**Kick-off memo: unshielded Cat6a RJ45 keystone jack**

Network installers end hundreds of four-pair cables on one job, in patch panels, faceplates and surface boxes. Termination tools slow them down and get lost. We want a jack that they can wire and close by hand, with nothing but a jacket stripper and a cutter. Plan for 500,000 a year.

**Cable**
- Enters straight from behind; 6 to 8.5 mm over the jacket.
- Wires of 26 to 22 AWG, 0.8 to 1.45 mm over the insulation.
- Closing the jack on all eight wires takes 100 N of hand squeeze at most.
- A pull on the cable must not load the wire joints.

**Panel**
- Snaps from behind into an opening 14.9 mm wide and 19.2 mm high, in a panel 1.6 mm thick.
- Comes out again without tools, with 30 N of finger force at most and no neighbour moved.
- Ports sit at 19 mm centres. Overall height is 32 mm at most, and length 50 mm at most.

**Plug**
- Port to IEC 60603-7: 11.9 x 6.8 mm, eight contacts at 1.02 mm pitch.
- At least 1 N on each blade of the plug.
- Withstands a 50 N pull on a latched plug and a 30 N push on a plug at its stop.

**Electrical and environment**
- Cat6a performance to 500 MHz.
- 1.5 A a contact, 57 V in service, 1,000 V withstand.
- Indoors, -10 to 60 °C. Plastics rated V-0.

**Our shop**
We are a connector maker with our own moulding and stamping. A mould may have two slides at most, and the assembly line has no stations for screws or glue.

**Design reasoning**

## What loads the jack

I assume 25 N to push one insulated wire into its contact, so eight wires need 200 N. The hand may give 100 N. This sets the layout of the rear half. The front half is set by the plug, the panel and crosstalk.

## Choices that fix the layout

| Choice | Option | Result |
|---|---|---|
| Seating the wires | Direct push | 200 N, twice the limit |
| | One lever | 200 N x 2.1 mm / 7.3 mm of finger travel = 58 N without friction. Friction roughly doubles it, so it loses |
| | Two opposed wings | 29 N each without friction: chosen |
| Where the wings hinge | On the IDC block | 200 N would pass two snap straps: 100 / (4.1 x 0.4) = 61 MPa on each catch, about PC's yield |
| | On the contact holder | The wires push the holder forward and the hinges pull it back, so the force closes in one piece: chosen |
| Spring to wire contact | One-piece contacts | Little room for tuned coupling between pairs |
| | Circuit board between them | Tracks can cross and inner copper can form capacitors: chosen |
| Root of the panel latch | In the flange, 3.8 mm behind the catch | Strain 1.5 x 1.2 x 1.1 / 3.8² = 14%: far past yield |
| | On a shelf to the rear, 10.6 mm behind the catch | 1.8%: chosen |

From front to back come the housing, contact holder, board, insulation displacement contacts (IDCs) in their block, and a loose cable manager. Two wings close round the rear.

## Turning a squeeze into wire travel

Each wing carries two spiral cams that push on the manager's rounded shoulders. Over the last 22 degrees they move it 2.1 mm, while fingers 19 mm from the hinge travel 7.3 mm. The cams must cross the centre line to catch the manager early, so one wing's run 4.6 to 5.9 mm from mid-height and the other's 6.1 to 7.4 mm. They pass with 0.2 mm between them.

Each wing turns on two 2.4 mm pegs. At 50 N a peg from the wires alone, with a lever of 0.7 mm, bending is 35 / 1.36 = 26 MPa. The sockets open forward in the holder and the housing shuts them, so no hinge has to be sprung into place.

Two loops on one wing drop 0.7 mm behind teeth on the other.

## Gripping 26 to 22 AWG in one slot

The IDC slot is 0.32 mm, narrower than the 0.40 mm copper of 26 AWG. That wire spreads the tines by 0.08 mm. Grooves in the block back each tine after 0.05 mm, so thicker copper is squeezed and the tines are not overbent.

The manager holds each wire in a 1.4 mm seat behind lips 0.7 mm apart, less than the thinnest insulated wire.

## Short springs in two rows

Long parallel springs add crosstalk, so these are short fingers that reach forward from the holder. At 1.2 N on the crown, 7.6 mm from the root, a shank 1.5 mm wide and 0.3 mm thick sees 9.1 / 0.0225 = 405 MPa. The finger tapers to 0.45 mm and stays near that stress along the taper. Shanks of 1.5 mm overlap at 1.02 mm pitch, so they alternate between two heights. That gives 2.04 mm pitch in each row.

On the board, track 5 is to cross 4 and track 7 to cross 8 against inductive coupling. Inner copper plates are to work against the capacitive part.

## Holding the panel

A fixed hook, 1.8 mm high, goes under the lower edge of the opening. A tongue 9 mm wide and 1.2 mm thick snaps past the upper edge with a 1.1 mm ridge. The panel has a 1.7 mm gap. A rib stops the tongue after about 1.2 mm of bend at the rib, so an upward knock cannot lift the hook out.

## Pieces and how they are made

| Piece | Material | Process, and what it asks |
|---|---|---|
| Housing | PC V0 | Moulded with two slides for the catches; the port opens 0.5 degree a side toward the plug |
| Contact holder | PBT-GF30 V0, for soldering heat and stiffness | Moulded in a straight draw; spring slots run along it |
| Springs, 4 high and 4 low | Phosphor bronze, gold-plated | Stamped and formed from 0.3 mm strip; inner bend radius 0.9 mm |
| Board | FR4, four layers, 1.6 mm | Etched and drilled in panels |
| IDCs, 8 | Phosphor bronze, tinned | Progressive die, 0.4 mm strip |
| IDC block | PC V0 | Moulded in a straight draw; groove blades taper 3 degrees a side |
| Cable manager | PC V0 | Moulded; a slide from each side forms the wire notches |
| Tooth wing | PC V0 | Moulded, drawn sideways, no slides |
| Loop wing | PC V0 | Moulded, drawn sideways; two slides form the loops |

The only catalogue part is a cable tie, packed loose. It is of V-0 nylon, as the usual nylon tie is only V-2.

## Assembly without screws or glue

1. Press the low springs, then the high ones, into the holder.
2. Fit the board and solder each spring with a robot's iron. A wave would fill the press-fit holes.
3. Press in the IDCs, then add the block and the manager.
4. Hang the wings, open, in the holder's sockets.
5. Push the housing on from the front. Its straps snap to the block and it locks the hinges.
6. Test, shut the wings and bag the jack with its tie.

## Check against the brief

| Target | Verdict |
|---|---|
| Opening 14.9 x 19.2, panel 1.6 mm | Met: nose 14.59 mm wide at the panel, gap 1.7 mm. Underside to tongue is 19.24 mm, so the tongue sits lightly sprung |
| 19 mm centres | Met: 17.1 mm. Open wings need more width, so the jack is wired and shut before it is mounted |
| Height 32, length 50 mm | Met: 28 mm over the loops, 41.5 mm |
| Release at 30 N, no tools, no neighbour moved | To be tested. Pressed 7 mm from a rigid root, 1.4 mm at the ridge takes 21 N; the real root gives, which lowers it |
| Closing at 100 N | To be tested. Estimate 58 to 76 N at friction 0.35 and up to 97 N at 0.5; 22 AWG may need more, so its push must be measured, and the cams made flatter if the total passes 100 N |
| Cable 6 to 8.5 mm | Met: bore 8.8 mm. Where the 0.4 mm ribs stand in it, the jacket is free on the other side |
| Wires 0.8 to 1.45 mm | To be tested: the thickest is squeezed in its 1.4 mm seat and in the block's gap, 1.3 to 1.4 mm wide. 22 AWG is to be tested in the IDCs too: its 0.64 mm copper meets a slot that opens only to 0.32 + 2 x 0.05 = 0.42 mm |
| No cable pull on the joints | To be tested. It relies on the tie; without it nothing grips the jacket. The pull also passes the 0.4 mm strap catches |
| Port size and pitch | To be gauged: 11.9 x 6.8 mm at the stop, 12.05 x 6.95 mm at the face through draft; pitch 1.02 mm |
| 1 N a blade | Missed on the estimate in the worst case, still to be tested. Estimate 1.2 N, but a forming error of 0.1 mm costs 0.14 N, and the lowest blades leave almost no margin. Both together fall below 1 N, so the springs must get more preload before release, and their stress be worked out again |
| 50 N pull, 30 N push | To be tested. Shear at the latch shoulders is 50 / (2 x 1.2 x 2.4) = 9 MPa |
| Cat6a to 500 MHz | Missed on the estimate with some plugs, still to be tested, and the main risk. Estimated near-end crosstalk has no margin at 500 MHz, and plugs at the edge of their range may miss by 2.6 dB. Trimming for one edge costs the other, so before release the compensation must be worked out anew, on the board or nearer the blades, until the estimate holds at both. The model does not have this new compensation yet. The board then needs trimming on an analyser |
| 1.5 A | To be tested. At an estimated 7 milliohm a spring loses 1.5² x 0.007 = 16 mW |
| 57 V, 1,000 V withstand | To be tested |
| V-0; -10 to 60 °C | V-0 met by the moulded grades and the tie; snaps to be tested at -10 °C, and the grooves that back the tines, which stay loaded, at 60 °C |
| Two slides, no screws or glue | Met |
| 500,000 a year | To be tested on the line: moulding and progressive dies suit it, but the robot's iron must solder 4 million joints a year |

Two more points stay open. A six-position phone plug lifts contacts 1 and 8 further and may set them: the stress at that lift has to be worked out, and the springs reshaped if it passes yield. The loops are short, so repeated opening needs a life test; if they crack, they must become longer or thinner.

design.py (build123d, millimetres) builds the pieces and their assembly, and ends with product, the parts list, where each made piece names the folder of its shop programs. Its other words: bodies: what moves as one, the first standing still; joins: how the copies of a body hold; joints: a tree, each at 0 in the pose drawn; after: joints that move first; holds_by: the pair that keeps a setting, or hand, or load; flexible: thin and springy; stops: copies that meet at the end of a range; order: each copy with the way it comes from, and how far; show: about six seconds of the product at work; stands: false if it is held, hung or bolted down; mounted: what a wall, door or bench holds; comes_out: pulls right out; part_of: the larger machine; limbs: a latch, tab or flap that bends as part of its piece; yearly: how many are made in a year; spec: the ratings, loads, sizes and flows of such a product; turn: leaves its place by turning; tools: tool points with their payload.

FILE: design.py
"""Unshielded Cat6a RJ45 keystone jack, closed without tools by two wings."""
from math import cos, radians, sin, tan

from build123d import *

# Mouldings and springs share one origin: the plug face, midway between the wings' roofs. Pairs are (from, to).
DRAFT, SHUT = 0.5, 3  # degrees: usual draft, and the lean of faces along which a mould's halves shut on each other
SLOPE, LEAN = tan(radians(DRAFT)), tan(radians(SHUT))
WALL, PLAY, EDGE, LAP, LEAD = 1.1, 0.1, 0.4, 0.2, 0.5  # usual wall, play a side, edge radius, overlap of features, lead-in
CORE_Y, CORE_Z = 8.5, 10  # half width and half height of the white body

# Keystone face, for a panel opening of 19.2 x 14.9
NOSE_W, NOSE_H, NOSE_Z = 14.5, 16, -1.2
FLANGE_X, FLANGE_Y, POST_Y = (-13.5, -12.2), 8.3, 5
PANEL_X = (-10.1, -8.4)  # the panel lies between the lugs and the catches
WAIST_Z = (-3.5, 3.8)  # between the side lugs
LUG_TOP, LUG_SLOT_X, LUG_SLOT_Z, KEY_H, KEY_L = 6.6, (-12, -11.2), -5.6, 1.6, 0.4
TONGUE_Y, TONGUE_T, TONGUE_TIP, TIP_Z, RIDGE_H, RIDGE_FLAT = 4.5, 1.2, -5.8, 9.2, 1.1, 0.3
ROOT_X, SHELF_Z = (-20.2, -19), 7.8  # the tongue's root and the top of the stiff shelf that carries it
BUMPER_X, BUMPER_Y = -10.5, 0.5  # rib under the tongue, which stops it before the hook can lift out
NOSE_GROW = (PANEL_X[0] / 2 - ROOT_X[0]) * SLOPE  # the nose has its size halfway to the panel
HOOK_Y, HOOK_H, HOOK_L = 3.3, 1.8, (1, 2.4)  # fixed hook under the nose, with its lengths at tip and root
STRAP_END, STRAP_EYE_X, STRAP_EYE_Y, BARB = -25.5, -24, 2.4, 0.45  # snap straps
BARB_X, BARB_Y = (STRAP_EYE_X + 0.15, STRAP_EYE_X + 0.35), STRAP_EYE_Y - PLAY  # root and crest of the barb's face, 0.2 clear of the eye so that every strap clicks in

# RJ45 jack to IEC 60603-7
PORT_W, PORT_Z, PORT_DEPTH, MOUTH = 11.9, (-5.2, 1.6), 8.5, 0.15  # the port has its size at the plug's stop
LATCH_W, LATCH_Z, LEVER_W, LEVER_Z, CATCH_DEPTH = 6.3, -6.9, 4.06, -8.2, 2.4
PIN_Y = [(n - 3.5) * 1.02 for n in range(8)]
STOP_X, ROOF_Z, BAY_Y, BAY_Z, RAIL_Z = -9.6, 5.7, 4.5, -0.5, 2.7  # back of the plug's stop, room for the springs
COMB_X, COMB_SLOT, LEDGE_X = (-2.15, -1.05), 0.65, -2.5  # comb that holds the springs' tips through their whole stroke
PLUG_NOSE_Z, PORT_CORE_Y, PORT_CORE_Z = -2, (4.6, 6), (-8.1, -6.3)  # window for the plug's nose, coring

# Spring contacts, each 1.2 N on a plug's blade; short and in two rows, against crosstalk
SPRING_T, SPRING_W, ROOT_W, TAIL_W, TAIL_OUT = 0.3, 0.45, 1.5, 0.4, 0.8
SPRING_ROOT, TAPER_END, TIP_X = -14.3, -8.9, -1.35
HIGH_ROW, LOW_ROW = (3.6, 35), (1.1, 30)  # height of the tail, degrees of the leg that comes down from it
SPRING_SPOTS = list(zip(PIN_Y, [HIGH_ROW[0], LOW_ROW[0]] * 4))
CROWN, RAMP, BEND_R, SPRING_PRELOAD = (-6.7, 0), 28, 0.9, 2  # where the blade bears, degrees of the ramp, inner radius, degrees
BITE = 0.04  # a side, of the shank's barbs in the holder

# Contact holder
HOLDER_X, HOLDER_Y = (-15.6, FLANGE_X[0]), 8
PILOT_X, PILOT_Y, PILOT_LEAD, POCKET_Z = STOP_X - LAP, (4.8, PORT_W / 2), 0.3, 0.2
BOSS_Y, BOSS_Z, WEB_Y = 7.3, 7.5, (6.3, 7.1)  # bosses behind the sockets, and the webs that join them beside the board
TAIL_ROOM, TAIL_DEPTH = (1.5, 0.8), 1.1  # pockets for the IDCs' tails, narrow beside the springs' slots

# Circuit board and insulation displacement contacts (IDCs)
BOARD_T, BOARD_Y, BOARD_Z = 1.6, 6.2, (-7.2, 5.6)
BOARD_X = HOLDER_X[0] - BOARD_T
SPRING_HOLE, IDC_HOLE = 0.6, 1
IDC_Y, IDC_Z = 5, [3.9 - 3.3 * n for n in range(4)]
IDC_SPOTS = [(side * IDC_Y, z) for side in (-1, 1) for z in IDC_Z]
IDC_T, IDC_W, IDC_L, IDC_R = 0.4, 2.8, 8.2, 0.2
IDC_WAIST_W, IDC_TIP_W = 2.2, 1.8  # at the plinth's top, and at the tips
IDC_SLOT, IDC_ROOT, IDC_MOUTH, IDC_MOUTH_L = 0.32, 1.6, 1.1, 0.9  # for 26 to 22 AWG
NEEDLE_W, NEEDLE_EYE, NEEDLE_TIP = 1.1, (-1.3, -0.3), 0.5  # the tail is a press-fit needle's eye, which its plated hole squeezes 0.17 across the corners

# IDC block
BLOCK_X, FLOOR_X, INNER_Y = (-20.4, HOLDER_X[0]), -19.2, 6.95
FLANK_NOTCH = (1.4, 0.3)
SWING_ROOM = 0.3  # bevel on the floor's rear corners
PLINTH_X, TOWER_X, TOWER_T, TOWER_TOP, GAP_W = -21.1, -25.9, 1.5, 6.3, 1.4  # partitions on their plinths, and the wire gaps between them
TINE_ROOM = 0.05  # a tine spreads so far, and then its groove backs it
GUIDE_Z, BOARD_RIB_Y, BOARD_RIB_Z = (7.6, 8.7), 2, (-6, -1)  # guide walls and ribs

# Cable manager
CABLE_D, PLATE_T, SHOULDER_R, LIP_X, LIP_Z = 8.8, 1.6, 1.5, -31, 3.4  # for cable of 6 to 8.5
SEAT_X, SEAT_D, NECK_W, NOTCH_MOUTH = -23, 1.4, 0.7, 1.5  # for wire of 0.8 to 1.45 over its insulation

# Wings
WING_X, WING_Y, WING_Z, REAR_WALL, SEAM = (-36, -20.6), 8.55, (CORE_Z + PLAY, 12.2), 1.5, 0.15
INSIDE_Y = WING_Y - WALL  # leaves 0.5 beside the manager for the wires' cut ends
ROOF_FRONT, BAND_X, BAND_Z, BAND_R = -18.2, (-26.7, -18.5), 13.1, 0.8
PAD_X, STEP = (-23.6, -19.8), 0.15
EAR_X, EAR_R, DIMPLE_X, DIMPLE_D = -14, 2, -15.3, 1.3
PIVOT_X, PIVOT_Y, PEG_D, PEG_L = -14.25, WING_Y - EAR_R, 2.4, 1.3  # pivot pegs
RECESS_X, RECESS_Z, RECESS_DEPTH = -33.8, (6, 10.7), 0.7
CAM = [(-5, 12.55), (7, 13.55), (19, 14.75)]  # spiral about the pivot, in degrees and radii: 70 N on the wings seat eight wires of 25 N
TOOTH_CAM_Z, LOOP_CAM_Z, CAM_END, CAM_TIP = (4.6, 5.9), (6.1, 7.4), -3.2, 2  # the two wings' cams pass each other
LOOP_X, LOOP_Y, LOOP_Z, LOOP_R = (-35.4, -28.8), (-8.2, 3.1), (12.8, 14), 0.9
LOOP_KNEE, EYE_X, EYE_Y, NAIL_NOTCH = 1.7, (-33.6, -30.6), -6.6, 0.5
TOOTH_Z, TOOTH_X = 13.5, (EYE_X[0] + LAP, EYE_X[1] - LAP)  # teeth for the loops, widest at the seam
CORNER_R = WALL / 2  # inside corners between the walls, and the collar's root
SADDLE_X, FLANGE_L, TIE_LIP = -41.5, 1, (1.2, 0.6)  # seat for the tie that the installer draws round the cable
GRIP_X, GRIP_H = (-39.8, -38.2), 0.4  # ribs that the tie draws the jacket onto


def at_x(x):
    """Sketch plane with the axes y and z; it looks toward the plug."""
    return Plane.YZ.offset(x)


def at_y(y):
    """Sketch plane with the axes x and z; it looks toward -y."""
    return Plane.XZ.offset(-y)


def both(half):
    return -half, half


def span(u, v, r=0, flip="", mode=Mode.ADD):
    """A rectangle between its edges, with its mirror images across "u", "v" or "uv"."""
    w, h = abs(u[1] - u[0]), abs(v[1] - v[0])
    with Locations([(a * sum(u) / 2, b * sum(v) / 2) for a in (1, -1)[: 1 + ("u" in flip)] for b in (1, -1)[: 1 + ("v" in flip)]]):
        RectangleRounded(w, h, r, mode=mode) if r else Rectangle(w, h, mode=mode)


def outline(*points, mode=Mode.ADD):
    """A polygon through its corners, in either sense."""
    area = sum(a[0] * b[1] - b[0] * a[1] for a, b in zip(points, points[1:] + points[:1]))
    Polygon(*(points if area > 0 else points[::-1]), align=None, mode=mode)


def mirrored(half):
    """A whole outline from its half on the positive side of the first axis."""
    return [*half, *[(-u, v) for u, v in reversed(half)]]


def wedge(plane, u, v, depth):
    """A block on a rectangle, whose sides lean in as shut-offs do."""
    with BuildPart() as block:
        with BuildSketch(plane):
            span(u, v)
        extrude(amount=depth, taper=SHUT)
    return block.part


def ramp_z(x):
    """Height of the middle of the springs' ramp at x."""
    return CROWN[1] + (x - CROWN[0]) * tan(radians(RAMP))


def peg_sockets():
    """Open toward the plug in the contact holder, and shut by a hollow in the housing's flange."""
    radius = PEG_D / 2 + PLAY
    with BuildPart() as sockets:
        for side in (-1, 1):
            with BuildSketch(Plane.XY.offset(side * CORE_Z)):
                with Locations([(PIVOT_X, y) for y in both(PIVOT_Y)]):
                    Circle(radius)
                span((PIVOT_X, FLANGE_X[0]), (PIVOT_Y - radius, PIVOT_Y + radius), flip="v")
            extrude(amount=-side * PEG_L)
    return sockets.part


def housing_rooms():
    """What the rear core leaves open in the housing."""
    back = FLANGE_X[0]
    with BuildPart() as rooms:
        with BuildSketch(at_x(back)):  # behind the plug's stop
            span(both(PORT_W / 2 + PLAY), (LEVER_Z, ROOF_Z))
        extrude(amount=STOP_X - back, taper=DRAFT)
        with BuildSketch(at_x(back)):  # bay for the springs
            span(both(PORT_W / 2 + PLAY), (RAIL_Z, ROOF_Z))
        extrude(amount=COMB_X[0] - back, taper=DRAFT)
        add(wedge(at_x(STOP_X), both(BAY_Y), (BAY_Z, RAIL_Z + WALL), COMB_X[0] - STOP_X))  # it opens into the port between two rails that guide the plug
        with BuildSketch(at_x(COMB_X[0])):  # slots of the comb
            for y in PIN_Y:
                span((y - COMB_SLOT / 2, y + COMB_SLOT / 2), (PORT_Z[1] - LAP, ROOF_Z - LAP))
        extrude(amount=COMB_X[1] - COMB_X[0], taper=2 * DRAFT)
        with BuildSketch(at_y(0)):  # their sloping floor, on which the tips bear
            floor = [(x, ramp_z(x) - SPRING_T / 2 / cos(radians(RAMP))) for x in (LEDGE_X, 0)]
            outline(*floor, (0, BAY_Z), (LEDGE_X, BAY_Z))
        extrude(amount=BAY_Y, both=True, mode=Mode.SUBTRACT)
        for x in (STOP_X, -CATCH_DEPTH):  # channel for the plug's latch; it widens behind the catch, where two cores shut
            with BuildSketch(at_x(x)):
                grow = (-CATCH_DEPTH - x) * LEAN
                span(both((LATCH_W + PLAY) / 2 + grow), (LEVER_Z + (x - back) * SLOPE, PORT_Z[0] + grow))
        loft(ruled=True)
        with BuildSketch(at_x(back)):  # coring beside it
            span(PORT_CORE_Y, PORT_CORE_Z, flip="u")
        extrude(amount=-CATCH_DEPTH - back, taper=DRAFT)
        with BuildSketch(at_x(STOP_X)):  # window for the plug's nose
            span(both(LATCH_W / 2), (LATCH_Z, PLUG_NOSE_Z))
        extrude(amount=-PORT_DEPTH - STOP_X)
        add(peg_sockets())
    return rooms.part


def make_housing():
    back = FLANGE_X[0]
    nose_bottom, under, catch, ridge = NOSE_Z - NOSE_H / 2, CORE_Z - TONGUE_T, PANEL_X[1], CORE_Z + RIDGE_H
    with BuildPart() as housing:
        with BuildSketch(at_x(back)):  # panel stop lugs
            span((PORT_W / 2 + EDGE, CORE_Y), (WAIST_Z[1], LUG_TOP), EDGE, flip="u")
            span((PORT_W / 2 + EDGE, CORE_Y), (nose_bottom + EDGE - PLAY, WAIST_Z[0]), EDGE, flip="u")
        extrude(amount=PANEL_X[0] - back, taper=DRAFT)
        fillet(housing.edges().group_by(Axis.X)[-1], EDGE / 2)
        with BuildSketch(at_x(ROOT_X[0])), Locations((0, NOSE_Z)):  # nose
            RectangleRounded(NOSE_W + 2 * NOSE_GROW, NOSE_H + 2 * NOSE_GROW, EDGE + NOSE_GROW)
        extrude(amount=-ROOT_X[0], taper=DRAFT)
        fillet(housing.faces().sort_by(Axis.X)[-1].edges(), EDGE / 2)
        with BuildSketch(at_x(ROOT_X[0])):  # the roof is thickened to a shelf, which ties into the flange's posts
            span(both(POST_Y + EDGE), (ROOF_Z, SHELF_Z))
        extrude(amount=FLANGE_X[1] - ROOT_X[0], taper=DRAFT)
        with BuildSketch(at_x(FLANGE_X[1])):  # bumper
            span(both(BUMPER_Y), (ROOF_Z + WALL / 2, SHELF_Z - PLAY))
        extrude(amount=BUMPER_X - FLANGE_X[1], taper=DRAFT)
        with BuildSketch(at_x(ROOT_X[0])):  # behind the flange only the shelf runs on, to carry the tongue
            span(both(CORE_Y), both(CORE_Z))
            span(both(TONGUE_Y), (ROOF_Z + (back - ROOT_X[0]) * SLOPE, CORE_Z), mode=Mode.SUBTRACT)
        extrude(amount=back - ROOT_X[0], taper=DRAFT, mode=Mode.SUBTRACT)
        with BuildSketch(at_x(back)):  # flange
            span((POST_Y, FLANGE_Y), (WAIST_Z[1] + EDGE, CORE_Z), flip="u")
            span(both(FLANGE_Y), (-CORE_Z, WAIST_Z[0] - EDGE))
        extrude(amount=FLANGE_X[1] - back)
        with BuildSketch(at_x(back)):  # keys into the contact holder
            span((NOSE_W / 2, FLANGE_Y), (WAIST_Z[1], WAIST_Z[1] + KEY_H), flip="u")
        extrude(amount=-KEY_L)
        with BuildSketch(Plane.XY.offset(-CORE_Z)):  # slots in the lower lugs
            span(LUG_SLOT_X, (NOSE_W / 2 + 2 * PLAY, WING_Y), flip="v")
        extrude(amount=LUG_SLOT_Z + CORE_Z, mode=Mode.SUBTRACT)

        with BuildSketch(at_x(ROOT_X[0])):  # root wall
            span(both(TONGUE_Y), (ROOF_Z + WALL / 2, CORE_Z))
        extrude(amount=ROOT_X[1] - ROOT_X[0])
        with BuildSketch(at_x(ROOT_X[1])):  # latch tongue
            span(both(TONGUE_Y), (under, ridge + LAP))
        extrude(amount=TONGUE_TIP - ROOT_X[1], taper=DRAFT)
        with BuildSketch(at_y(0)):  # its back and its ramped ridge
            outline((ROOT_X[1], CORE_Z), (catch, CORE_Z), (catch, ridge), (catch + RIDGE_FLAT, ridge), (TONGUE_TIP, TIP_Z), (TONGUE_TIP, ridge + LAP), (ROOT_X[1], ridge + LAP))
        extrude(amount=TONGUE_Y, both=True, mode=Mode.SUBTRACT)
        with BuildSketch(at_y(0)):  # fixed hook
            seat, tip = nose_bottom + LAP, nose_bottom - HOOK_H
            outline((catch, seat), (catch, tip), (catch + HOOK_L[0], tip), (catch + HOOK_L[1], seat))
        extrude(amount=HOOK_Y, both=True)

        for start, z in ((ROOT_X[0], (under, CORE_Z)), (back, (-CORE_Z, PLAY / 2 - under))):  # straps that snap over the IDC block
            with BuildSketch(at_x(start)):
                span(both(TONGUE_Y), z)
            extrude(amount=STRAP_END - start, taper=DRAFT)
        with BuildSketch(Plane.XY):
            span((STRAP_EYE_X, ROOT_X[0]), both(STRAP_EYE_Y))
        extrude(amount=ridge, both=True, mode=Mode.SUBTRACT)

        with BuildSketch(at_x(0)):  # plug opening
            grow = PORT_DEPTH * SLOPE
            span(both(PORT_W / 2 + grow), (PORT_Z[0] - grow, PORT_Z[1] + grow))
        extrude(amount=-PORT_DEPTH, taper=DRAFT, mode=Mode.SUBTRACT)
        with BuildSketch(at_x(0)):  # stepped latch notch
            span(both(LATCH_W / 2), (LATCH_Z, PORT_Z[0]))
            span(both(LEVER_W / 2), (LEVER_Z + PLAY, LATCH_Z))
        extrude(amount=-CATCH_DEPTH, mode=Mode.SUBTRACT)
        chamfer(housing.faces().sort_by(Axis.X)[-1].inner_wires()[0].edges(), MOUTH)
        add(housing_rooms(), mode=Mode.SUBTRACT)
    return housing.part


def make_contact_holder():
    back, front = HOLDER_X
    with BuildPart() as holder:
        with BuildSketch(at_x(front)):  # plate, notched for the housing's shelf and straps
            span(both(HOLDER_Y), both(CORE_Z))
            span(both(WING_Y), (BOSS_Z, CORE_Z), flip="v")  # wider corners, so that the sockets' walls fill
            span(both(TONGUE_Y + LAP), (ROOF_Z - PLAY, SHELF_Z + LAP), mode=Mode.SUBTRACT)
            span(both(TONGUE_Y + PLAY), (SHELF_Z, CORE_Z), mode=Mode.SUBTRACT)
            span(both(TONGUE_Y + PLAY), (-CORE_Z, PLAY - GUIDE_Z[1]), mode=Mode.SUBTRACT)
        extrude(amount=back - front)
        with BuildSketch(at_x(back)):  # bosses that take the wings' pull, and webs that carry it to the IDCs
            span((POST_Y, BOSS_Y), (BOSS_Z, CORE_Z), flip="uv")
            span(WEB_Y, both(BOSS_Z), flip="u")
        extrude(amount=FLOOR_X - back, taper=DRAFT)
        with BuildSketch(at_x(front)):  # ribs that stiffen it under the IDCs, and pilot it in the housing; they lie against the roof, so that a plug lifts only the springs
            span(PILOT_Y, (LEVER_Z + PLAY, ROOF_Z), flip="u")
        extrude(amount=PILOT_X - front, taper=DRAFT)
        chamfer(holder.edges().group_by(Axis.X)[-1], PILOT_LEAD)
        with BuildSketch(at_x(front)):  # pocket that frees the springs' roots
            span(both(TONGUE_Y + PLAY), (POCKET_Z, ROOF_Z))
        extrude(amount=SPRING_ROOT - front, mode=Mode.SUBTRACT)
        with BuildSketch(at_x(back)), Locations(SPRING_SPOTS):  # slots that the springs are pressed into
            Rectangle(ROOT_W - 2 * BITE, SPRING_T)
        extrude(amount=SPRING_ROOT - back, mode=Mode.SUBTRACT)
        with BuildSketch(at_x(back)), Locations(IDC_SPOTS):  # room for the IDCs' tails
            SlotOverall(*TAIL_ROOM, rotation=90)
        extrude(amount=TAIL_DEPTH, mode=Mode.SUBTRACT)
        add(peg_sockets(), mode=Mode.SUBTRACT)
        for x, way in ((front, -1), (back, 1)):  # seats for the keys of housing and block
            with BuildSketch(at_x(x)):
                span((NOSE_W / 2 - PLAY, HOLDER_Y), (WAIST_Z[1] - PLAY, WAIST_Z[1] + KEY_H + PLAY), flip="u")
            extrude(amount=way * (KEY_L + PLAY), mode=Mode.SUBTRACT)
    return holder.part


def spring_line(z, slope):
    """Corners of a spring's middle line: tail, knee, crown and tip."""
    knee = CROWN[0] - (z - CROWN[1]) / tan(radians(slope))
    return [(BOARD_X - TAIL_OUT, z), (knee, z), CROWN, (TIP_X, ramp_z(TIP_X))]


def spring_edge():
    """Half of a spring's width along x: pointed tail, barbed shank, tapered beam, and the finger that enters the plug, with its pointed tip."""
    end, back, barb = BOARD_X - TAIL_OUT, HOLDER_X[0], (HOLDER_X[0] + SPRING_ROOT) / 2
    tail, root, finger, point = TAIL_W / 2, ROOT_W / 2, SPRING_W / 2, SPRING_T / 2 - PLAY / 2
    return [(point, end), (tail, end + EDGE), (tail, back), (root - LAP, back), (root, barb), (root - PLAY, barb + PLAY), (root, SPRING_ROOT - LAP),
            (root, SPRING_ROOT), (finger, TAPER_END), (finger, TIP_X - LAP), (point, TIP_X)]


def spring_contact(row):
    """A finger of strip that reaches forward; the plug's blade slides under its ramp and lifts its crown."""
    with BuildPart() as spring:
        with BuildLine(Plane.XZ):
            FilletPolyline(*spring_line(*row), radius=BEND_R + SPRING_T / 2)
        with BuildSketch(at_x(BOARD_X - TAIL_OUT)), Locations((0, row[0])):
            Rectangle(2 * ROOT_W, SPRING_T)
        sweep()
        with BuildSketch():
            outline(*[(x, y) for y, x in mirrored(spring_edge())])
        extrude(amount=ROOF_Z, both=True, mode=Mode.INTERSECT)
    return spring.part


def make_high_spring():
    return spring_contact(HIGH_ROW)


def make_low_spring():
    return spring_contact(LOW_ROW)


def make_board():
    """Lies flat: its x and y are the jack's y and z."""
    with BuildPart() as board:
        with BuildSketch():
            span(both(BOARD_Y), BOARD_Z)
            with Locations(SPRING_SPOTS):
                Circle(SPRING_HOLE / 2, mode=Mode.SUBTRACT)
            with Locations(IDC_SPOTS):
                Circle(IDC_HOLE / 2, mode=Mode.SUBTRACT)
        extrude(amount=BOARD_T)
    return board.part


def idc_corners():
    """Half of the IDC's outline, from its tail to the root of its slot. The long tines taper, so that they spring along their whole length."""
    needle, edge, slot = NEEDLE_W / 2, IDC_W / 2, IDC_SLOT / 2
    return [(NEEDLE_TIP / 2, -BOARD_T - TAIL_OUT), (needle, NEEDLE_EYE[0]), (needle, 0), (edge, 0), (edge, IDC_ROOT), (IDC_WAIST_W / 2, BOARD_X - PLINTH_X),
            (IDC_TIP_W / 2, IDC_L), (IDC_MOUTH / 2, IDC_L), (slot, IDC_L - IDC_MOUTH_L), (slot, IDC_ROOT)]


def make_idc():
    """Lies flat, its shoulder on y = 0."""
    with BuildPart() as idc:
        with BuildSketch() as blank:
            outline(*mirrored(idc_corners()))
            tail, _, shoulders, *_, tips = blank.vertices().group_by(Axis.Y)
            fillet([*tail, *[v for v in [*shoulders, *tips] if abs(v.X) > IDC_MOUTH / 2 + PLAY]], IDC_R)
            with Locations((0, IDC_ROOT)):
                Circle(IDC_SLOT / 2, mode=Mode.SUBTRACT)
            SlotCenterPoint((0, sum(NEEDLE_EYE) / 2), (0, NEEDLE_EYE[1]), IDC_SLOT, mode=Mode.SUBTRACT)
        extrude(amount=IDC_T)
    return idc.part


def idc_grooves():
    """Each IDC passes a funnel in the block's floor, and its edges stand in the partitions, whose grooves close on its tips."""
    stations = [(FLOOR_X, IDC_W), (PLINTH_X, IDC_WAIST_W + 2 * TINE_ROOM), (TOWER_X, IDC_TIP_W + 2 * TINE_ROOM - PLAY / 2)]
    with BuildPart() as groove:
        for x, wide in stations:
            with BuildSketch(at_x(x)):
                Rectangle(IDC_T + PLAY + 2 * (x - TOWER_X) * LEAN, wide)
        loft(ruled=True)
    return [Location((0, y, z)) * groove.part for y, z in IDC_SPOTS]

def partitions():
    """Two rows, with a wire gap for each IDC; they are thicker at the foot, where their grooves are widest."""
    gap = mirrored([(GAP_W / 2 - PLAY / 2, PLINTH_X), (GAP_W / 2, TOWER_X + LEAD), (GAP_W / 2 + LAP, TOWER_X)])
    with BuildPart() as rows:
        with BuildSketch(at_x(BLOCK_X[0])):
            span((IDC_Y - TOWER_T / 2 - PLAY, IDC_Y + TOWER_T / 2 + PLAY), (-sum(GUIDE_Z) / 2, TOWER_TOP), flip="u")
        extrude(amount=TOWER_X - BLOCK_X[0], taper=3 * DRAFT)
        chamfer(rows.edges().group_by(Axis.X)[0], LAP)
        with BuildSketch(at_x(BLOCK_X[0])):
            span((IDC_Y - TOWER_T / 2 - LEAD, IDC_Y + TOWER_T / 2 + LEAD), (-sum(GUIDE_Z) / 2, TOWER_TOP), flip="u")
        extrude(amount=PLINTH_X - BLOCK_X[0], taper=DRAFT)
        with BuildSketch(at_y(0)):
            for z in IDC_Z:
                outline(*[(x, z + w) for w, x in gap])
        extrude(amount=INNER_Y, both=True, mode=Mode.SUBTRACT)
    return rows.part


def make_idc_block():
    back, front = BLOCK_X
    with BuildPart() as block:
        with BuildSketch(at_y(0)):  # barbs for the straps, which narrow toward their catches
            for side in (-1, 1):
                seat, top = side * (GUIDE_Z[1] - PLAY), side * (CORE_Z - TONGUE_T + BARB)
                outline((back, side * GUIDE_Z[1]), (back, seat), (BARB_X[0], seat), (BARB_X[1], top), (BARB_X[1] + WALL, top))
        extrude(amount=BARB_Y, both=True)
        add(wedge(at_x(FLOOR_X), both(BARB_Y), both(CORE_Z), STRAP_END - FLOOR_X), mode=Mode.INTERSECT)
        with BuildSketch(at_x(back)):  # floor, notched for the housing's straps
            span(both(CORE_Y), both(CORE_Z), EDGE)
            span(both(TONGUE_Y + PLAY), (ROOF_Z - PLAY, CORE_Z), mode=Mode.SUBTRACT)
            span(both(TONGUE_Y + LAP), (-CORE_Z, -GUIDE_Z[1]), mode=Mode.SUBTRACT)
        extrude(amount=FLOOR_X - back)
        with BuildSketch(at_x(FLOOR_X)):  # flanks
            span(both(CORE_Y), both(CORE_Z), EDGE)
            span(both(BOSS_Y + PLAY), (BOSS_Z - PLAY, CORE_Z), flip="v", mode=Mode.SUBTRACT)
            span(both(WEB_Y[1] + PLAY), both(CORE_Z), mode=Mode.SUBTRACT)
        extrude(amount=front - FLOOR_X, taper=DRAFT)
        with BuildSketch():  # bevels, past which the wings' walls swing
            for side in (-1, 1):
                outline((back, side * INSIDE_Y), (back + SWING_ROOM, side * CORE_Y), (back, side * CORE_Y))
        extrude(amount=CORE_Z, both=True, mode=Mode.SUBTRACT)
        with BuildSketch(at_x(front)):  # keys into the contact holder
            span((NOSE_W / 2, CORE_Y - PLAY), (WAIST_Z[1], WAIST_Z[1] + KEY_H), flip="u")
        extrude(amount=KEY_L)
        with BuildSketch(at_x(front)):  # notch in each flank
            span((CORE_Y - FLANK_NOTCH[1], CORE_Y), WAIST_Z, flip="u")
        extrude(amount=-FLANK_NOTCH[0], mode=Mode.SUBTRACT)
        with BuildSketch(at_x(FLOOR_X)):  # ribs that hold the board on the contact holder
            span((BOARD_RIB_Y, BOARD_RIB_Y + WALL), BOARD_RIB_Z, flip="u")
        extrude(amount=BOARD_X - FLOOR_X, taper=DRAFT)
        with BuildSketch(at_x(back)):  # walls that guide the manager
            span(both(INNER_Y), GUIDE_Z, flip="v")
        extrude(amount=STRAP_END - back, taper=DRAFT)
        chamfer([e for e in block.edges().group_by(Axis.X)[0].filter_by(Axis.Y) if abs(e.center().Z) < sum(GUIDE_Z) / 2], LEAD)
        add(partitions())
        add(idc_grooves(), mode=Mode.SUBTRACT)
    return block.part


def lacing_notches():
    """Each wire is pressed through a funnel and between two lips into its round seat."""
    tip, neck = PLINTH_X - LAP, SEAT_X + (SEAT_D**2 - NECK_W**2) ** 0.5 / 2
    half = [(NECK_W / 2, SEAT_X), (NECK_W / 2, neck + PLAY), (NOTCH_MOUTH / 2, tip)]
    with BuildPart() as notches:
        with BuildSketch(at_y(0)):
            for z in IDC_Z:
                outline(*[(x, z + w) for w, x in mirrored(half)])
                with Locations((SEAT_X, z)):
                    Circle(SEAT_D / 2)
        extrude(amount=INNER_Y, both=True)
    return notches.part


def make_cable_manager():
    back, tip, high = TOWER_X - PLATE_T, PLINTH_X - LAP, GUIDE_Z[0] - PLAY
    inner, outer, key = IDC_Y - TOWER_T / 2 - PLAY, IDC_Y + TOWER_T / 2 + PLAY, TOWER_TOP + PLAY
    with BuildPart() as manager:
        with BuildSketch(at_x(back)):  # plate, which stops on the partitions
            span(both(INNER_Y), both(high))
        extrude(amount=PLATE_T)
        fillet(manager.edges().group_by(Axis.X)[0].filter_by(Axis.Z), SHOULDER_R)  # shoulders that the cams slide on
        with BuildSketch(at_x(TOWER_X)):  # two lips that support the jacket
            Circle(CABLE_D / 2 + WALL + PLAY)
            span(both(INNER_Y), both(LIP_Z), mode=Mode.INTERSECT)
        extrude(amount=LIP_X - TOWER_X, taper=DRAFT)
        with BuildSketch(at_x(TOWER_X)):
            Circle(CABLE_D / 2)
        extrude(amount=LIP_X - TOWER_X, taper=-DRAFT, mode=Mode.SUBTRACT)
        with BuildSketch(at_x(TOWER_X)):  # a wall on each side of each row of partitions; the webs that join them are the key
            span((inner - WALL, INNER_Y), both(high), flip="u")
            span((inner, outer), (-high, key), flip="u", mode=Mode.SUBTRACT)
        extrude(amount=tip - TOWER_X, taper=DRAFT)
        with BuildSketch(at_x(tip)):  # lead-in for the partitions
            span((inner - LEAD, outer + LEAD), (-high - WALL, key + LEAD), flip="u")
        extrude(amount=-2 * LEAD, taper=30, mode=Mode.SUBTRACT)
        add(lacing_notches(), mode=Mode.SUBTRACT)
    return manager.part


def wing_room():
    """The inside of a wing's shell."""
    with BuildPart() as room:
        with BuildSketch(at_y(SEAM)):
            span((WING_X[0] + REAR_WALL, 0), both(WING_Z[0] + (PIVOT_Y - SEAM) * SLOPE))
        extrude(amount=SEAM - INSIDE_Y, taper=DRAFT)
        fillet([e for e in room.edges() if e.center().Y > SEAM + PLAY and e.center().X < PIVOT_X], CORNER_R)
    return room.part


def wing_front():
    """Stock for the ears' inner half, which stands a step above the outer."""
    with BuildPart() as front:
        with BuildSketch(at_y(SEAM)):
            span((PAD_X[1], -WALL), both(WING_Z[1] + STEP))
        extrude(amount=SEAM - PIVOT_Y, taper=DRAFT)
    return front.part


def before_ears():
    """The room in front of the roofs, which run out into round ears."""
    reach = WING_Y - 2 * EAR_R
    with BuildPart() as room:
        with BuildSketch(Plane.XY):
            outline((ROOF_FRONT - PLAY, 0), (ROOF_FRONT, reach), (EAR_X, reach), (EAR_X, WING_Y), (0, WING_Y), (0, 0))
            with Locations((EAR_X, WING_Y - EAR_R)):
                Circle(EAR_R, mode=Mode.SUBTRACT)
        extrude(amount=LOOP_Z[1], both=True)
    return room.part


def peg():
    """The upper pivot peg, with a radius at its root."""
    with BuildPart() as pivot:
        with BuildSketch(Plane.XZ) as half:
            span((0, PEG_D / 2), (-PEG_L, EDGE))
            span((0, PEG_D / 2 + EDGE), (PLAY / 2, EDGE))
            fillet(half.vertices().group_by(Axis.Y)[1].sort_by(Axis.X)[0], LAP)
        revolve(axis=Axis.Z)
    return Location((PIVOT_X, PIVOT_Y, WING_Z[0])) * pivot.part


def cams(z):
    """Two webs whose spiral edges drive the manager home; they run on straight across the seam, for a long swing."""
    spiral = [(PIVOT_X - r * cos(radians(angle)), PIVOT_Y - r * sin(radians(angle))) for angle, r in CAM]
    (start, side), (end, turn), wall = spiral[0], spiral[-1], WING_X[0] + REAR_WALL
    with BuildPart() as webs:
        with BuildSketch(at_y(side)):
            span((wall - EDGE, TOWER_X), z, flip="v")
        extrude(amount=side - CAM_END, taper=DRAFT)
        with BuildSketch() as plan:
            with BuildLine():
                ThreePointArc(*spiral)
                Polyline((end, turn), (end - PLAY, CAM_END), (end - CAM_TIP, CAM_END), (wall, LEAD), (wall - EDGE, LEAD), (wall - EDGE, side), (start, side))
            make_face()
            fillet(plan.vertices().group_by(Axis.Y)[0], LEAD)
        extrude(amount=CORE_Z, both=True, mode=Mode.INTERSECT)
    return webs.part


def collar(tip, saddle):
    """Half a collar round the cable."""
    root, bore, rim, end = WING_X[0] + EDGE, CABLE_D / 2, CABLE_D / 2 + WALL, tip + LAP
    with BuildPart() as half:
        with BuildSketch(Plane.XZ):
            outline((root, bore), (root, rim), (end, rim), (tip, rim - LAP), (tip, bore))
            if saddle:  # a lip keeps the cable tie on, and ribs bite the jacket
                outline((end, rim), (end + LAP, rim + TIE_LIP[1]), (end + TIE_LIP[0] - LAP, rim + TIE_LIP[1]), (end + TIE_LIP[0], rim))
                for x in GRIP_X:
                    outline((x, bore), (x, bore - GRIP_H), (x + LAP, bore - GRIP_H), (x + LAP + GRIP_H, bore))
        revolve(axis=Axis.X, revolution_arc=-180)
        split(bisect_by=at_y(SEAM), keep=Keep.BOTTOM)
    return half.part


def wing_shell(cam_z, collar_end, saddle=False):
    """What both wings share, drawn on the +y side."""
    back, reach = WING_X[0], WING_Y - 2 * EAR_R
    with BuildPart() as wing:
        with BuildSketch(at_y(SEAM)):  # shell with its raised band
            span((back, -2 * WALL), both(WING_Z[1]), EDGE + PLAY)
            span(BAND_X, both(BAND_Z), BAND_R)
        extrude(amount=SEAM - WING_Y, taper=DRAFT)
        fillet(wing.faces().sort_by(Axis.Y)[-1].edges(), EDGE - PLAY)
        with BuildSketch(at_x(back)):  # half of the cable hole
            Circle(CABLE_D / 2)
        extrude(amount=REAR_WALL + LAP, mode=Mode.SUBTRACT)
        add(collar(collar_end, saddle))
        fillet([e for e in wing.edges().filter_by(GeomType.ELLIPSE) if abs(e.center().X - back) < PLAY], CORNER_R)  # the collar's root
        with BuildSketch(at_y(SEAM)):  # flat pad on the band
            span(PAD_X, both(BAND_Z + STEP))
        extrude(amount=SEAM - PIVOT_Y, taper=DRAFT)
        add(wing_front())
        add([before_ears(), wing_room()], mode=Mode.SUBTRACT)
        with BuildSketch(at_y(PIVOT_Y)):  # cut-out for the white body
            span((WING_X[1], 0), both(WING_Z[0]))
        extrude(amount=PIVOT_Y - WING_Y, taper=-DRAFT, mode=Mode.SUBTRACT)
        with BuildSketch(at_y(reach)), Locations([(DIMPLE_X, z) for z in both(sum(WING_Z) / 2)]):  # ejector seats
            Circle(DIMPLE_D / 2)
        extrude(amount=-STEP, mode=Mode.SUBTRACT)
        add([peg(), mirror(peg(), Plane.XY, mode=Mode.PRIVATE)])
        with BuildSketch(at_y(INSIDE_Y)):  # the wall steps in behind the recesses at the rear edge
            span((back + WALL, RECESS_X + WALL), (cam_z[0] + LAP, WING_Z[0] + EDGE), flip="v")
        extrude(amount=RECESS_DEPTH)
        with BuildSketch(at_y(WING_Y)):
            span((back - WALL, RECESS_X), RECESS_Z, EDGE, flip="v")
        extrude(amount=RECESS_DEPTH, mode=Mode.SUBTRACT)
        add(cams(cam_z))
    return wing.part


def under_loops():
    """The room under the loops, into which the other wing closes."""
    with BuildPart() as room:
        with BuildSketch(at_y(LOOP_Y[0])):
            span((WING_X[0] - WALL, BAND_X[0]), both(LOOP_Z[0]))
        extrude(amount=LOOP_Y[0] - SEAM, taper=DRAFT)
    return room.part


def make_loop_wing():
    tip, root = LOOP_Y
    with BuildPart() as loops:
        with BuildSketch(at_y(tip)):
            span(LOOP_X, (WING_Z[0] + EDGE, LOOP_Z[1]), EDGE, flip="v")
        extrude(amount=tip - root, taper=DRAFT)
        with BuildSketch(at_x(0)):  # the legs slope down to the roof
            for side in (-1, 1):
                outline((LOOP_KNEE, side * LOOP_Z[1]), (root, side * (WING_Z[1] + LAP)), (root, side * LOOP_Z[1]))
        extrude(amount=WING_X[0], mode=Mode.SUBTRACT)
        with BuildSketch(at_y(root)):  # eyes
            span(EYE_X, both(LOOP_Z[1] + WALL))
        extrude(amount=root - EYE_Y, taper=DRAFT, mode=Mode.SUBTRACT)
        with BuildSketch(Plane.XY):  # round tips
            span((WING_X[0], BAND_X[0]), (tip, tip + LOOP_R))
            span(LOOP_X, LOOP_Y, LOOP_R, mode=Mode.SUBTRACT)
        extrude(amount=LOOP_Z[1], both=True, mode=Mode.SUBTRACT)
        add(under_loops(), mode=Mode.SUBTRACT)
    with BuildPart() as wing:
        add(wing_shell(LOOP_CAM_Z, SADDLE_X, saddle=True))
        add(loops.part)
    return wing.part


def make_tooth_wing():
    catch = -EYE_Y - PLAY / 2
    with BuildPart() as wing:
        with BuildSketch(at_x(TOOTH_X[0])):  # ramped teeth for the loops, which narrow toward their catches
            for side in (-1, 1):
                seat, top = side * (WING_Z[1] - LAP), side * TOOTH_Z
                outline((catch, seat), (catch, top), (catch - EDGE, top), (SEAM, side * WING_Z[1]), (SEAM, seat))
        extrude(amount=TOOTH_X[1] - TOOTH_X[0])
        add(wedge(at_y(SEAM), TOOTH_X, both(LOOP_Z[1] + WALL), SEAM - WING_Y), mode=Mode.INTERSECT)
        add(wing_shell(TOOTH_CAM_Z, WING_X[0] - FLANGE_L))
        with BuildSketch(at_y(WING_Y)):  # notches for the fingernail that lifts a loop
            span((EYE_X[0] - LAP, EYE_X[1] + LAP), (WING_Z[1] - NAIL_NOTCH, WING_Z[1]), flip="v")
        extrude(amount=WING_Y - catch, mode=Mode.SUBTRACT)
    return wing.part


MID = LOOP_Z[1]
if __name__ == "__main__":
    up = Location((0, 0, MID))
    high, low, idc = make_high_spring(), make_low_spring(), make_idc()
    assembly = Compound(children=[
        up * make_housing(),  # Housing-1
        up * make_contact_holder(),  # Contact holder-1
        *[up * Location((0, y, 0)) * high for y in PIN_Y[0::2]],  # High spring contact
        *[up * Location((0, y, 0)) * low for y in PIN_Y[1::2]],  # Low spring contact
        up * at_x(BOARD_X).location * make_board(),  # Circuit board-1
        *[up * Plane((BOARD_X, y + IDC_T / 2, z), x_dir=(0, 0, 1), z_dir=(0, -1, 0)).location * idc for y, z in IDC_SPOTS],  # IDC contact
        up * make_idc_block(),  # IDC block-1
        up * make_cable_manager(),  # Cable manager-1
        up * Rotation(180, 0, 0) * make_tooth_wing(),  # Tooth wing-1
        up * make_loop_wing(),  # Loop wing-1
    ])

HIGH = [f"High spring contact-{n}" for n in range(1, 5)]
LOW = [f"Low spring contact-{n}" for n in range(1, 5)]
IDCS = [f"IDC contact-{n}" for n in range(1, 9)]
OPEN, WIDE, LIFT = 80, 156, 10.5  # degrees: a wing opened, a wing against the nose, a loop lifted
MANAGER_OUT, PRESSED = 14, 7.8  # mm that the manager is drawn out; degrees that the latch is pressed
CLOSING = [(31, 3.35, 0.6), (22, 2.1, 0.4), (11, 0.95, 0.4), (0, 0, 0.4)]  # wings' angle, stroke that their cams have left to the manager, seconds
LIFTED = {"upper loop": LIFT, "lower loop": LIFT}
WHITE, BLACK = "#f1f0ec plastic", "#3a3a38 plastic"
product = {
    "name": "Cat6a RJ45 keystone jack, tool-free",
    "yearly": 500000,
    "pieces": {
        "Housing": {"folder": "housing", "material": "PC V0", "finish": WHITE},
        "Contact holder": {"folder": "contact_holder", "material": "PBT-GF30 V0", "finish": BLACK},
        "High spring contact": {"folder": "high_spring", "material": "phosphor bronze", "finish": "gold", "flexible": True},
        "Low spring contact": {"folder": "low_spring", "material": "phosphor bronze", "finish": "gold", "flexible": True},
        "Circuit board": {"folder": "board", "material": "FR4", "finish": "green"},
        "IDC contact": {"folder": "idc", "material": "phosphor bronze", "finish": "tin"},
        "IDC block": {"folder": "idc_block", "material": "PC V0", "finish": WHITE},
        "Cable manager": {"folder": "cable_manager", "material": "PC V0", "finish": WHITE},
        "Tooth wing": {"folder": "tooth_wing", "material": "PC V0", "finish": BLACK},
        "Loop wing": {"folder": "loop_wing", "material": "PC V0", "finish": BLACK},
    },
    "bodies": {"jack": ["Housing-1"], "tooth wing": ["Tooth wing-1"], "loop wing": ["Loop wing-1"], "manager": ["Cable manager-1"]},
    "joins": [["IDC block-1", "Housing-1", "snap"], *[[idc, "Circuit board-1", "press"] for idc in IDCS],
              *[[spring, *to] for spring in HIGH + LOW for to in (("Contact holder-1", "press"), ("Circuit board-1", "solder"))]],
    "joints": [
        # Loops are lifted only to open; on shutting, the teeth lift them. Open wings hang free
        {"name": "tooth wing", "type": "hinge", "on": "jack", "moves": "tooth wing", "at": [PIVOT_X, -PIVOT_Y, MID], "axis": [0, 0, 1], "range": [0, WIDE],
         "after": LIFTED, "holds_by": ["Tooth wing-1", "Loop wing-1"]},
        {"name": "loop wing", "type": "hinge", "on": "jack", "moves": "loop wing", "at": [PIVOT_X, PIVOT_Y, MID], "axis": [0, 0, -1], "range": [0, WIDE],
         "after": LIFTED, "holds_by": ["Loop wing-1", "Tooth wing-1"]},
        {"name": "manager", "type": "slide", "on": "jack", "moves": "manager", "at": [TOWER_X, 0, MID], "axis": [-1, 0, 0], "range": [0, MANAGER_OUT],
         "after": {**LIFTED, "tooth wing": OPEN, "loop wing": OPEN}, "comes_out": True},
    ],
    "stops": [{"joint": "tooth wing", "at": WIDE, "between": ["Tooth wing-1", "Housing-1"]},
              {"joint": "loop wing", "at": WIDE, "between": ["Loop wing-1", "Housing-1"]},
              {"joint": "manager", "at": 0, "between": ["Cable manager-1", "IDC block-1"]}],
    "limbs": [
        {"name": "latch", "of": "Housing-1", "box": [[ROOT_X[1] + PLAY, -TONGUE_Y - PLAY, CORE_Z - TONGUE_T - PLAY], [TONGUE_TIP + PLAY, TONGUE_Y + PLAY, CORE_Z + RIDGE_H + PLAY]],
         "at": [ROOT_X[1] + PLAY, 0, MID + CORE_Z - TONGUE_T / 2], "axis": [0, 1, 0], "range": [0, PRESSED]},
        *[{"name": name, "of": "Loop wing-1", "box": [[WING_X[0], LOOP_Y[0] - PLAY, min(z)], [BAND_X[0], 0, max(z)]],
           "at": [sum(LOOP_X) / 2, 0, MID + sum(z) / 2], "axis": [-side, 0, 0], "range": [0, LIFT]}
          for name, side in (("upper loop", 1), ("lower loop", -1)) for z in [(side * (LOOP_Z[0] - LAP), side * (LOOP_Z[1] + LAP))]],
    ],
    "order": [
        {"put": ["Contact holder-1"]},
        {"put": LOW, "from": [1, 0, 0], "travel": 10},
        {"put": HIGH, "from": [1, 0, 0], "travel": 10},
        {"put": ["Circuit board-1"], "from": [-1, 0, 0], "travel": 6},  # each spring is soldered by a robot's iron, which leaves the IDCs' press-fit holes open
        {"put": IDCS, "from": [-1, 0, 0], "travel": 6},
        {"put": ["IDC block-1"], "from": [-1, 0, 0], "travel": 14},
        {"put": ["Cable manager-1"], "from": [-1, 0, 0], "travel": 10},
        {"put": ["Tooth wing-1"], "turn": {"at": [PIVOT_X, -PIVOT_Y, MID], "axis": [0, 0, 1], "angle": OPEN}, "path": [[3, 0, 0], [0, -12, 0]]},
        {"put": ["Loop wing-1"], "turn": {"at": [PIVOT_X, PIVOT_Y, MID], "axis": [0, 0, -1], "angle": OPEN}, "path": [[3, 0, 0], [0, 12, 0]]},
        {"put": ["Housing-1"], "from": [1, 0, 0], "travel": 28},  # the wings stay open in a jig until the straps have snapped, and then lock them down
    ],
    "show": [
        {"move": LIFTED, "seconds": 0.4},
        {"move": {"tooth wing": OPEN, "loop wing": OPEN}, "seconds": 1},
        {"move": {"manager": MANAGER_OUT}, "seconds": 0.8},
        {"move": {"manager": CLOSING[0][1]}, "seconds": 0.8},
        *[{"move": {"tooth wing": angle, "loop wing": angle, "manager": left}, "seconds": seconds, "steady": True} for angle, left, seconds in CLOSING],
        {"move": {"upper loop": 0, "lower loop": 0}, "seconds": 0.3},
        {"move": {"latch": PRESSED}, "seconds": 0.5},
        {"move": {"latch": 0}, "seconds": 0.4},
    ],
    "stands": False,
    "mounted": ["Housing-1"],
    "part_of": "patch panel",
    "spec": {
        "size": [41.5, 17.1, None],
        "volts": 57,
        "mates": [["Housing-1", "RJ45 jack"], ["Housing-1", "keystone jack"]],
        "swap": {"pull": [-1, 0, 0], "grip": "Loop wing-1", "release": "latch", "tools": False},  # it first tilts about the fixed hook
        "loads": [{"on": "Housing-1", "newtons": 50, "way": [1, 0, 0], "at": [-CATCH_DEPTH, LEVER_W / 2 + EDGE, MID + LATCH_Z - EDGE]},  # a pull on the latched plug
                  {"on": "Housing-1", "newtons": 30, "way": [-1, 0, 0], "at": [-PORT_DEPTH, BAY_Y, MID + PLUG_NOSE_Z]}],  # a plug pushed home
        "amps": {HIGH[0]: 1.5, LOW[0]: 1.5, IDCS[0]: 1.5},  # one of each kind; all eight paths are rated alike
    },
}
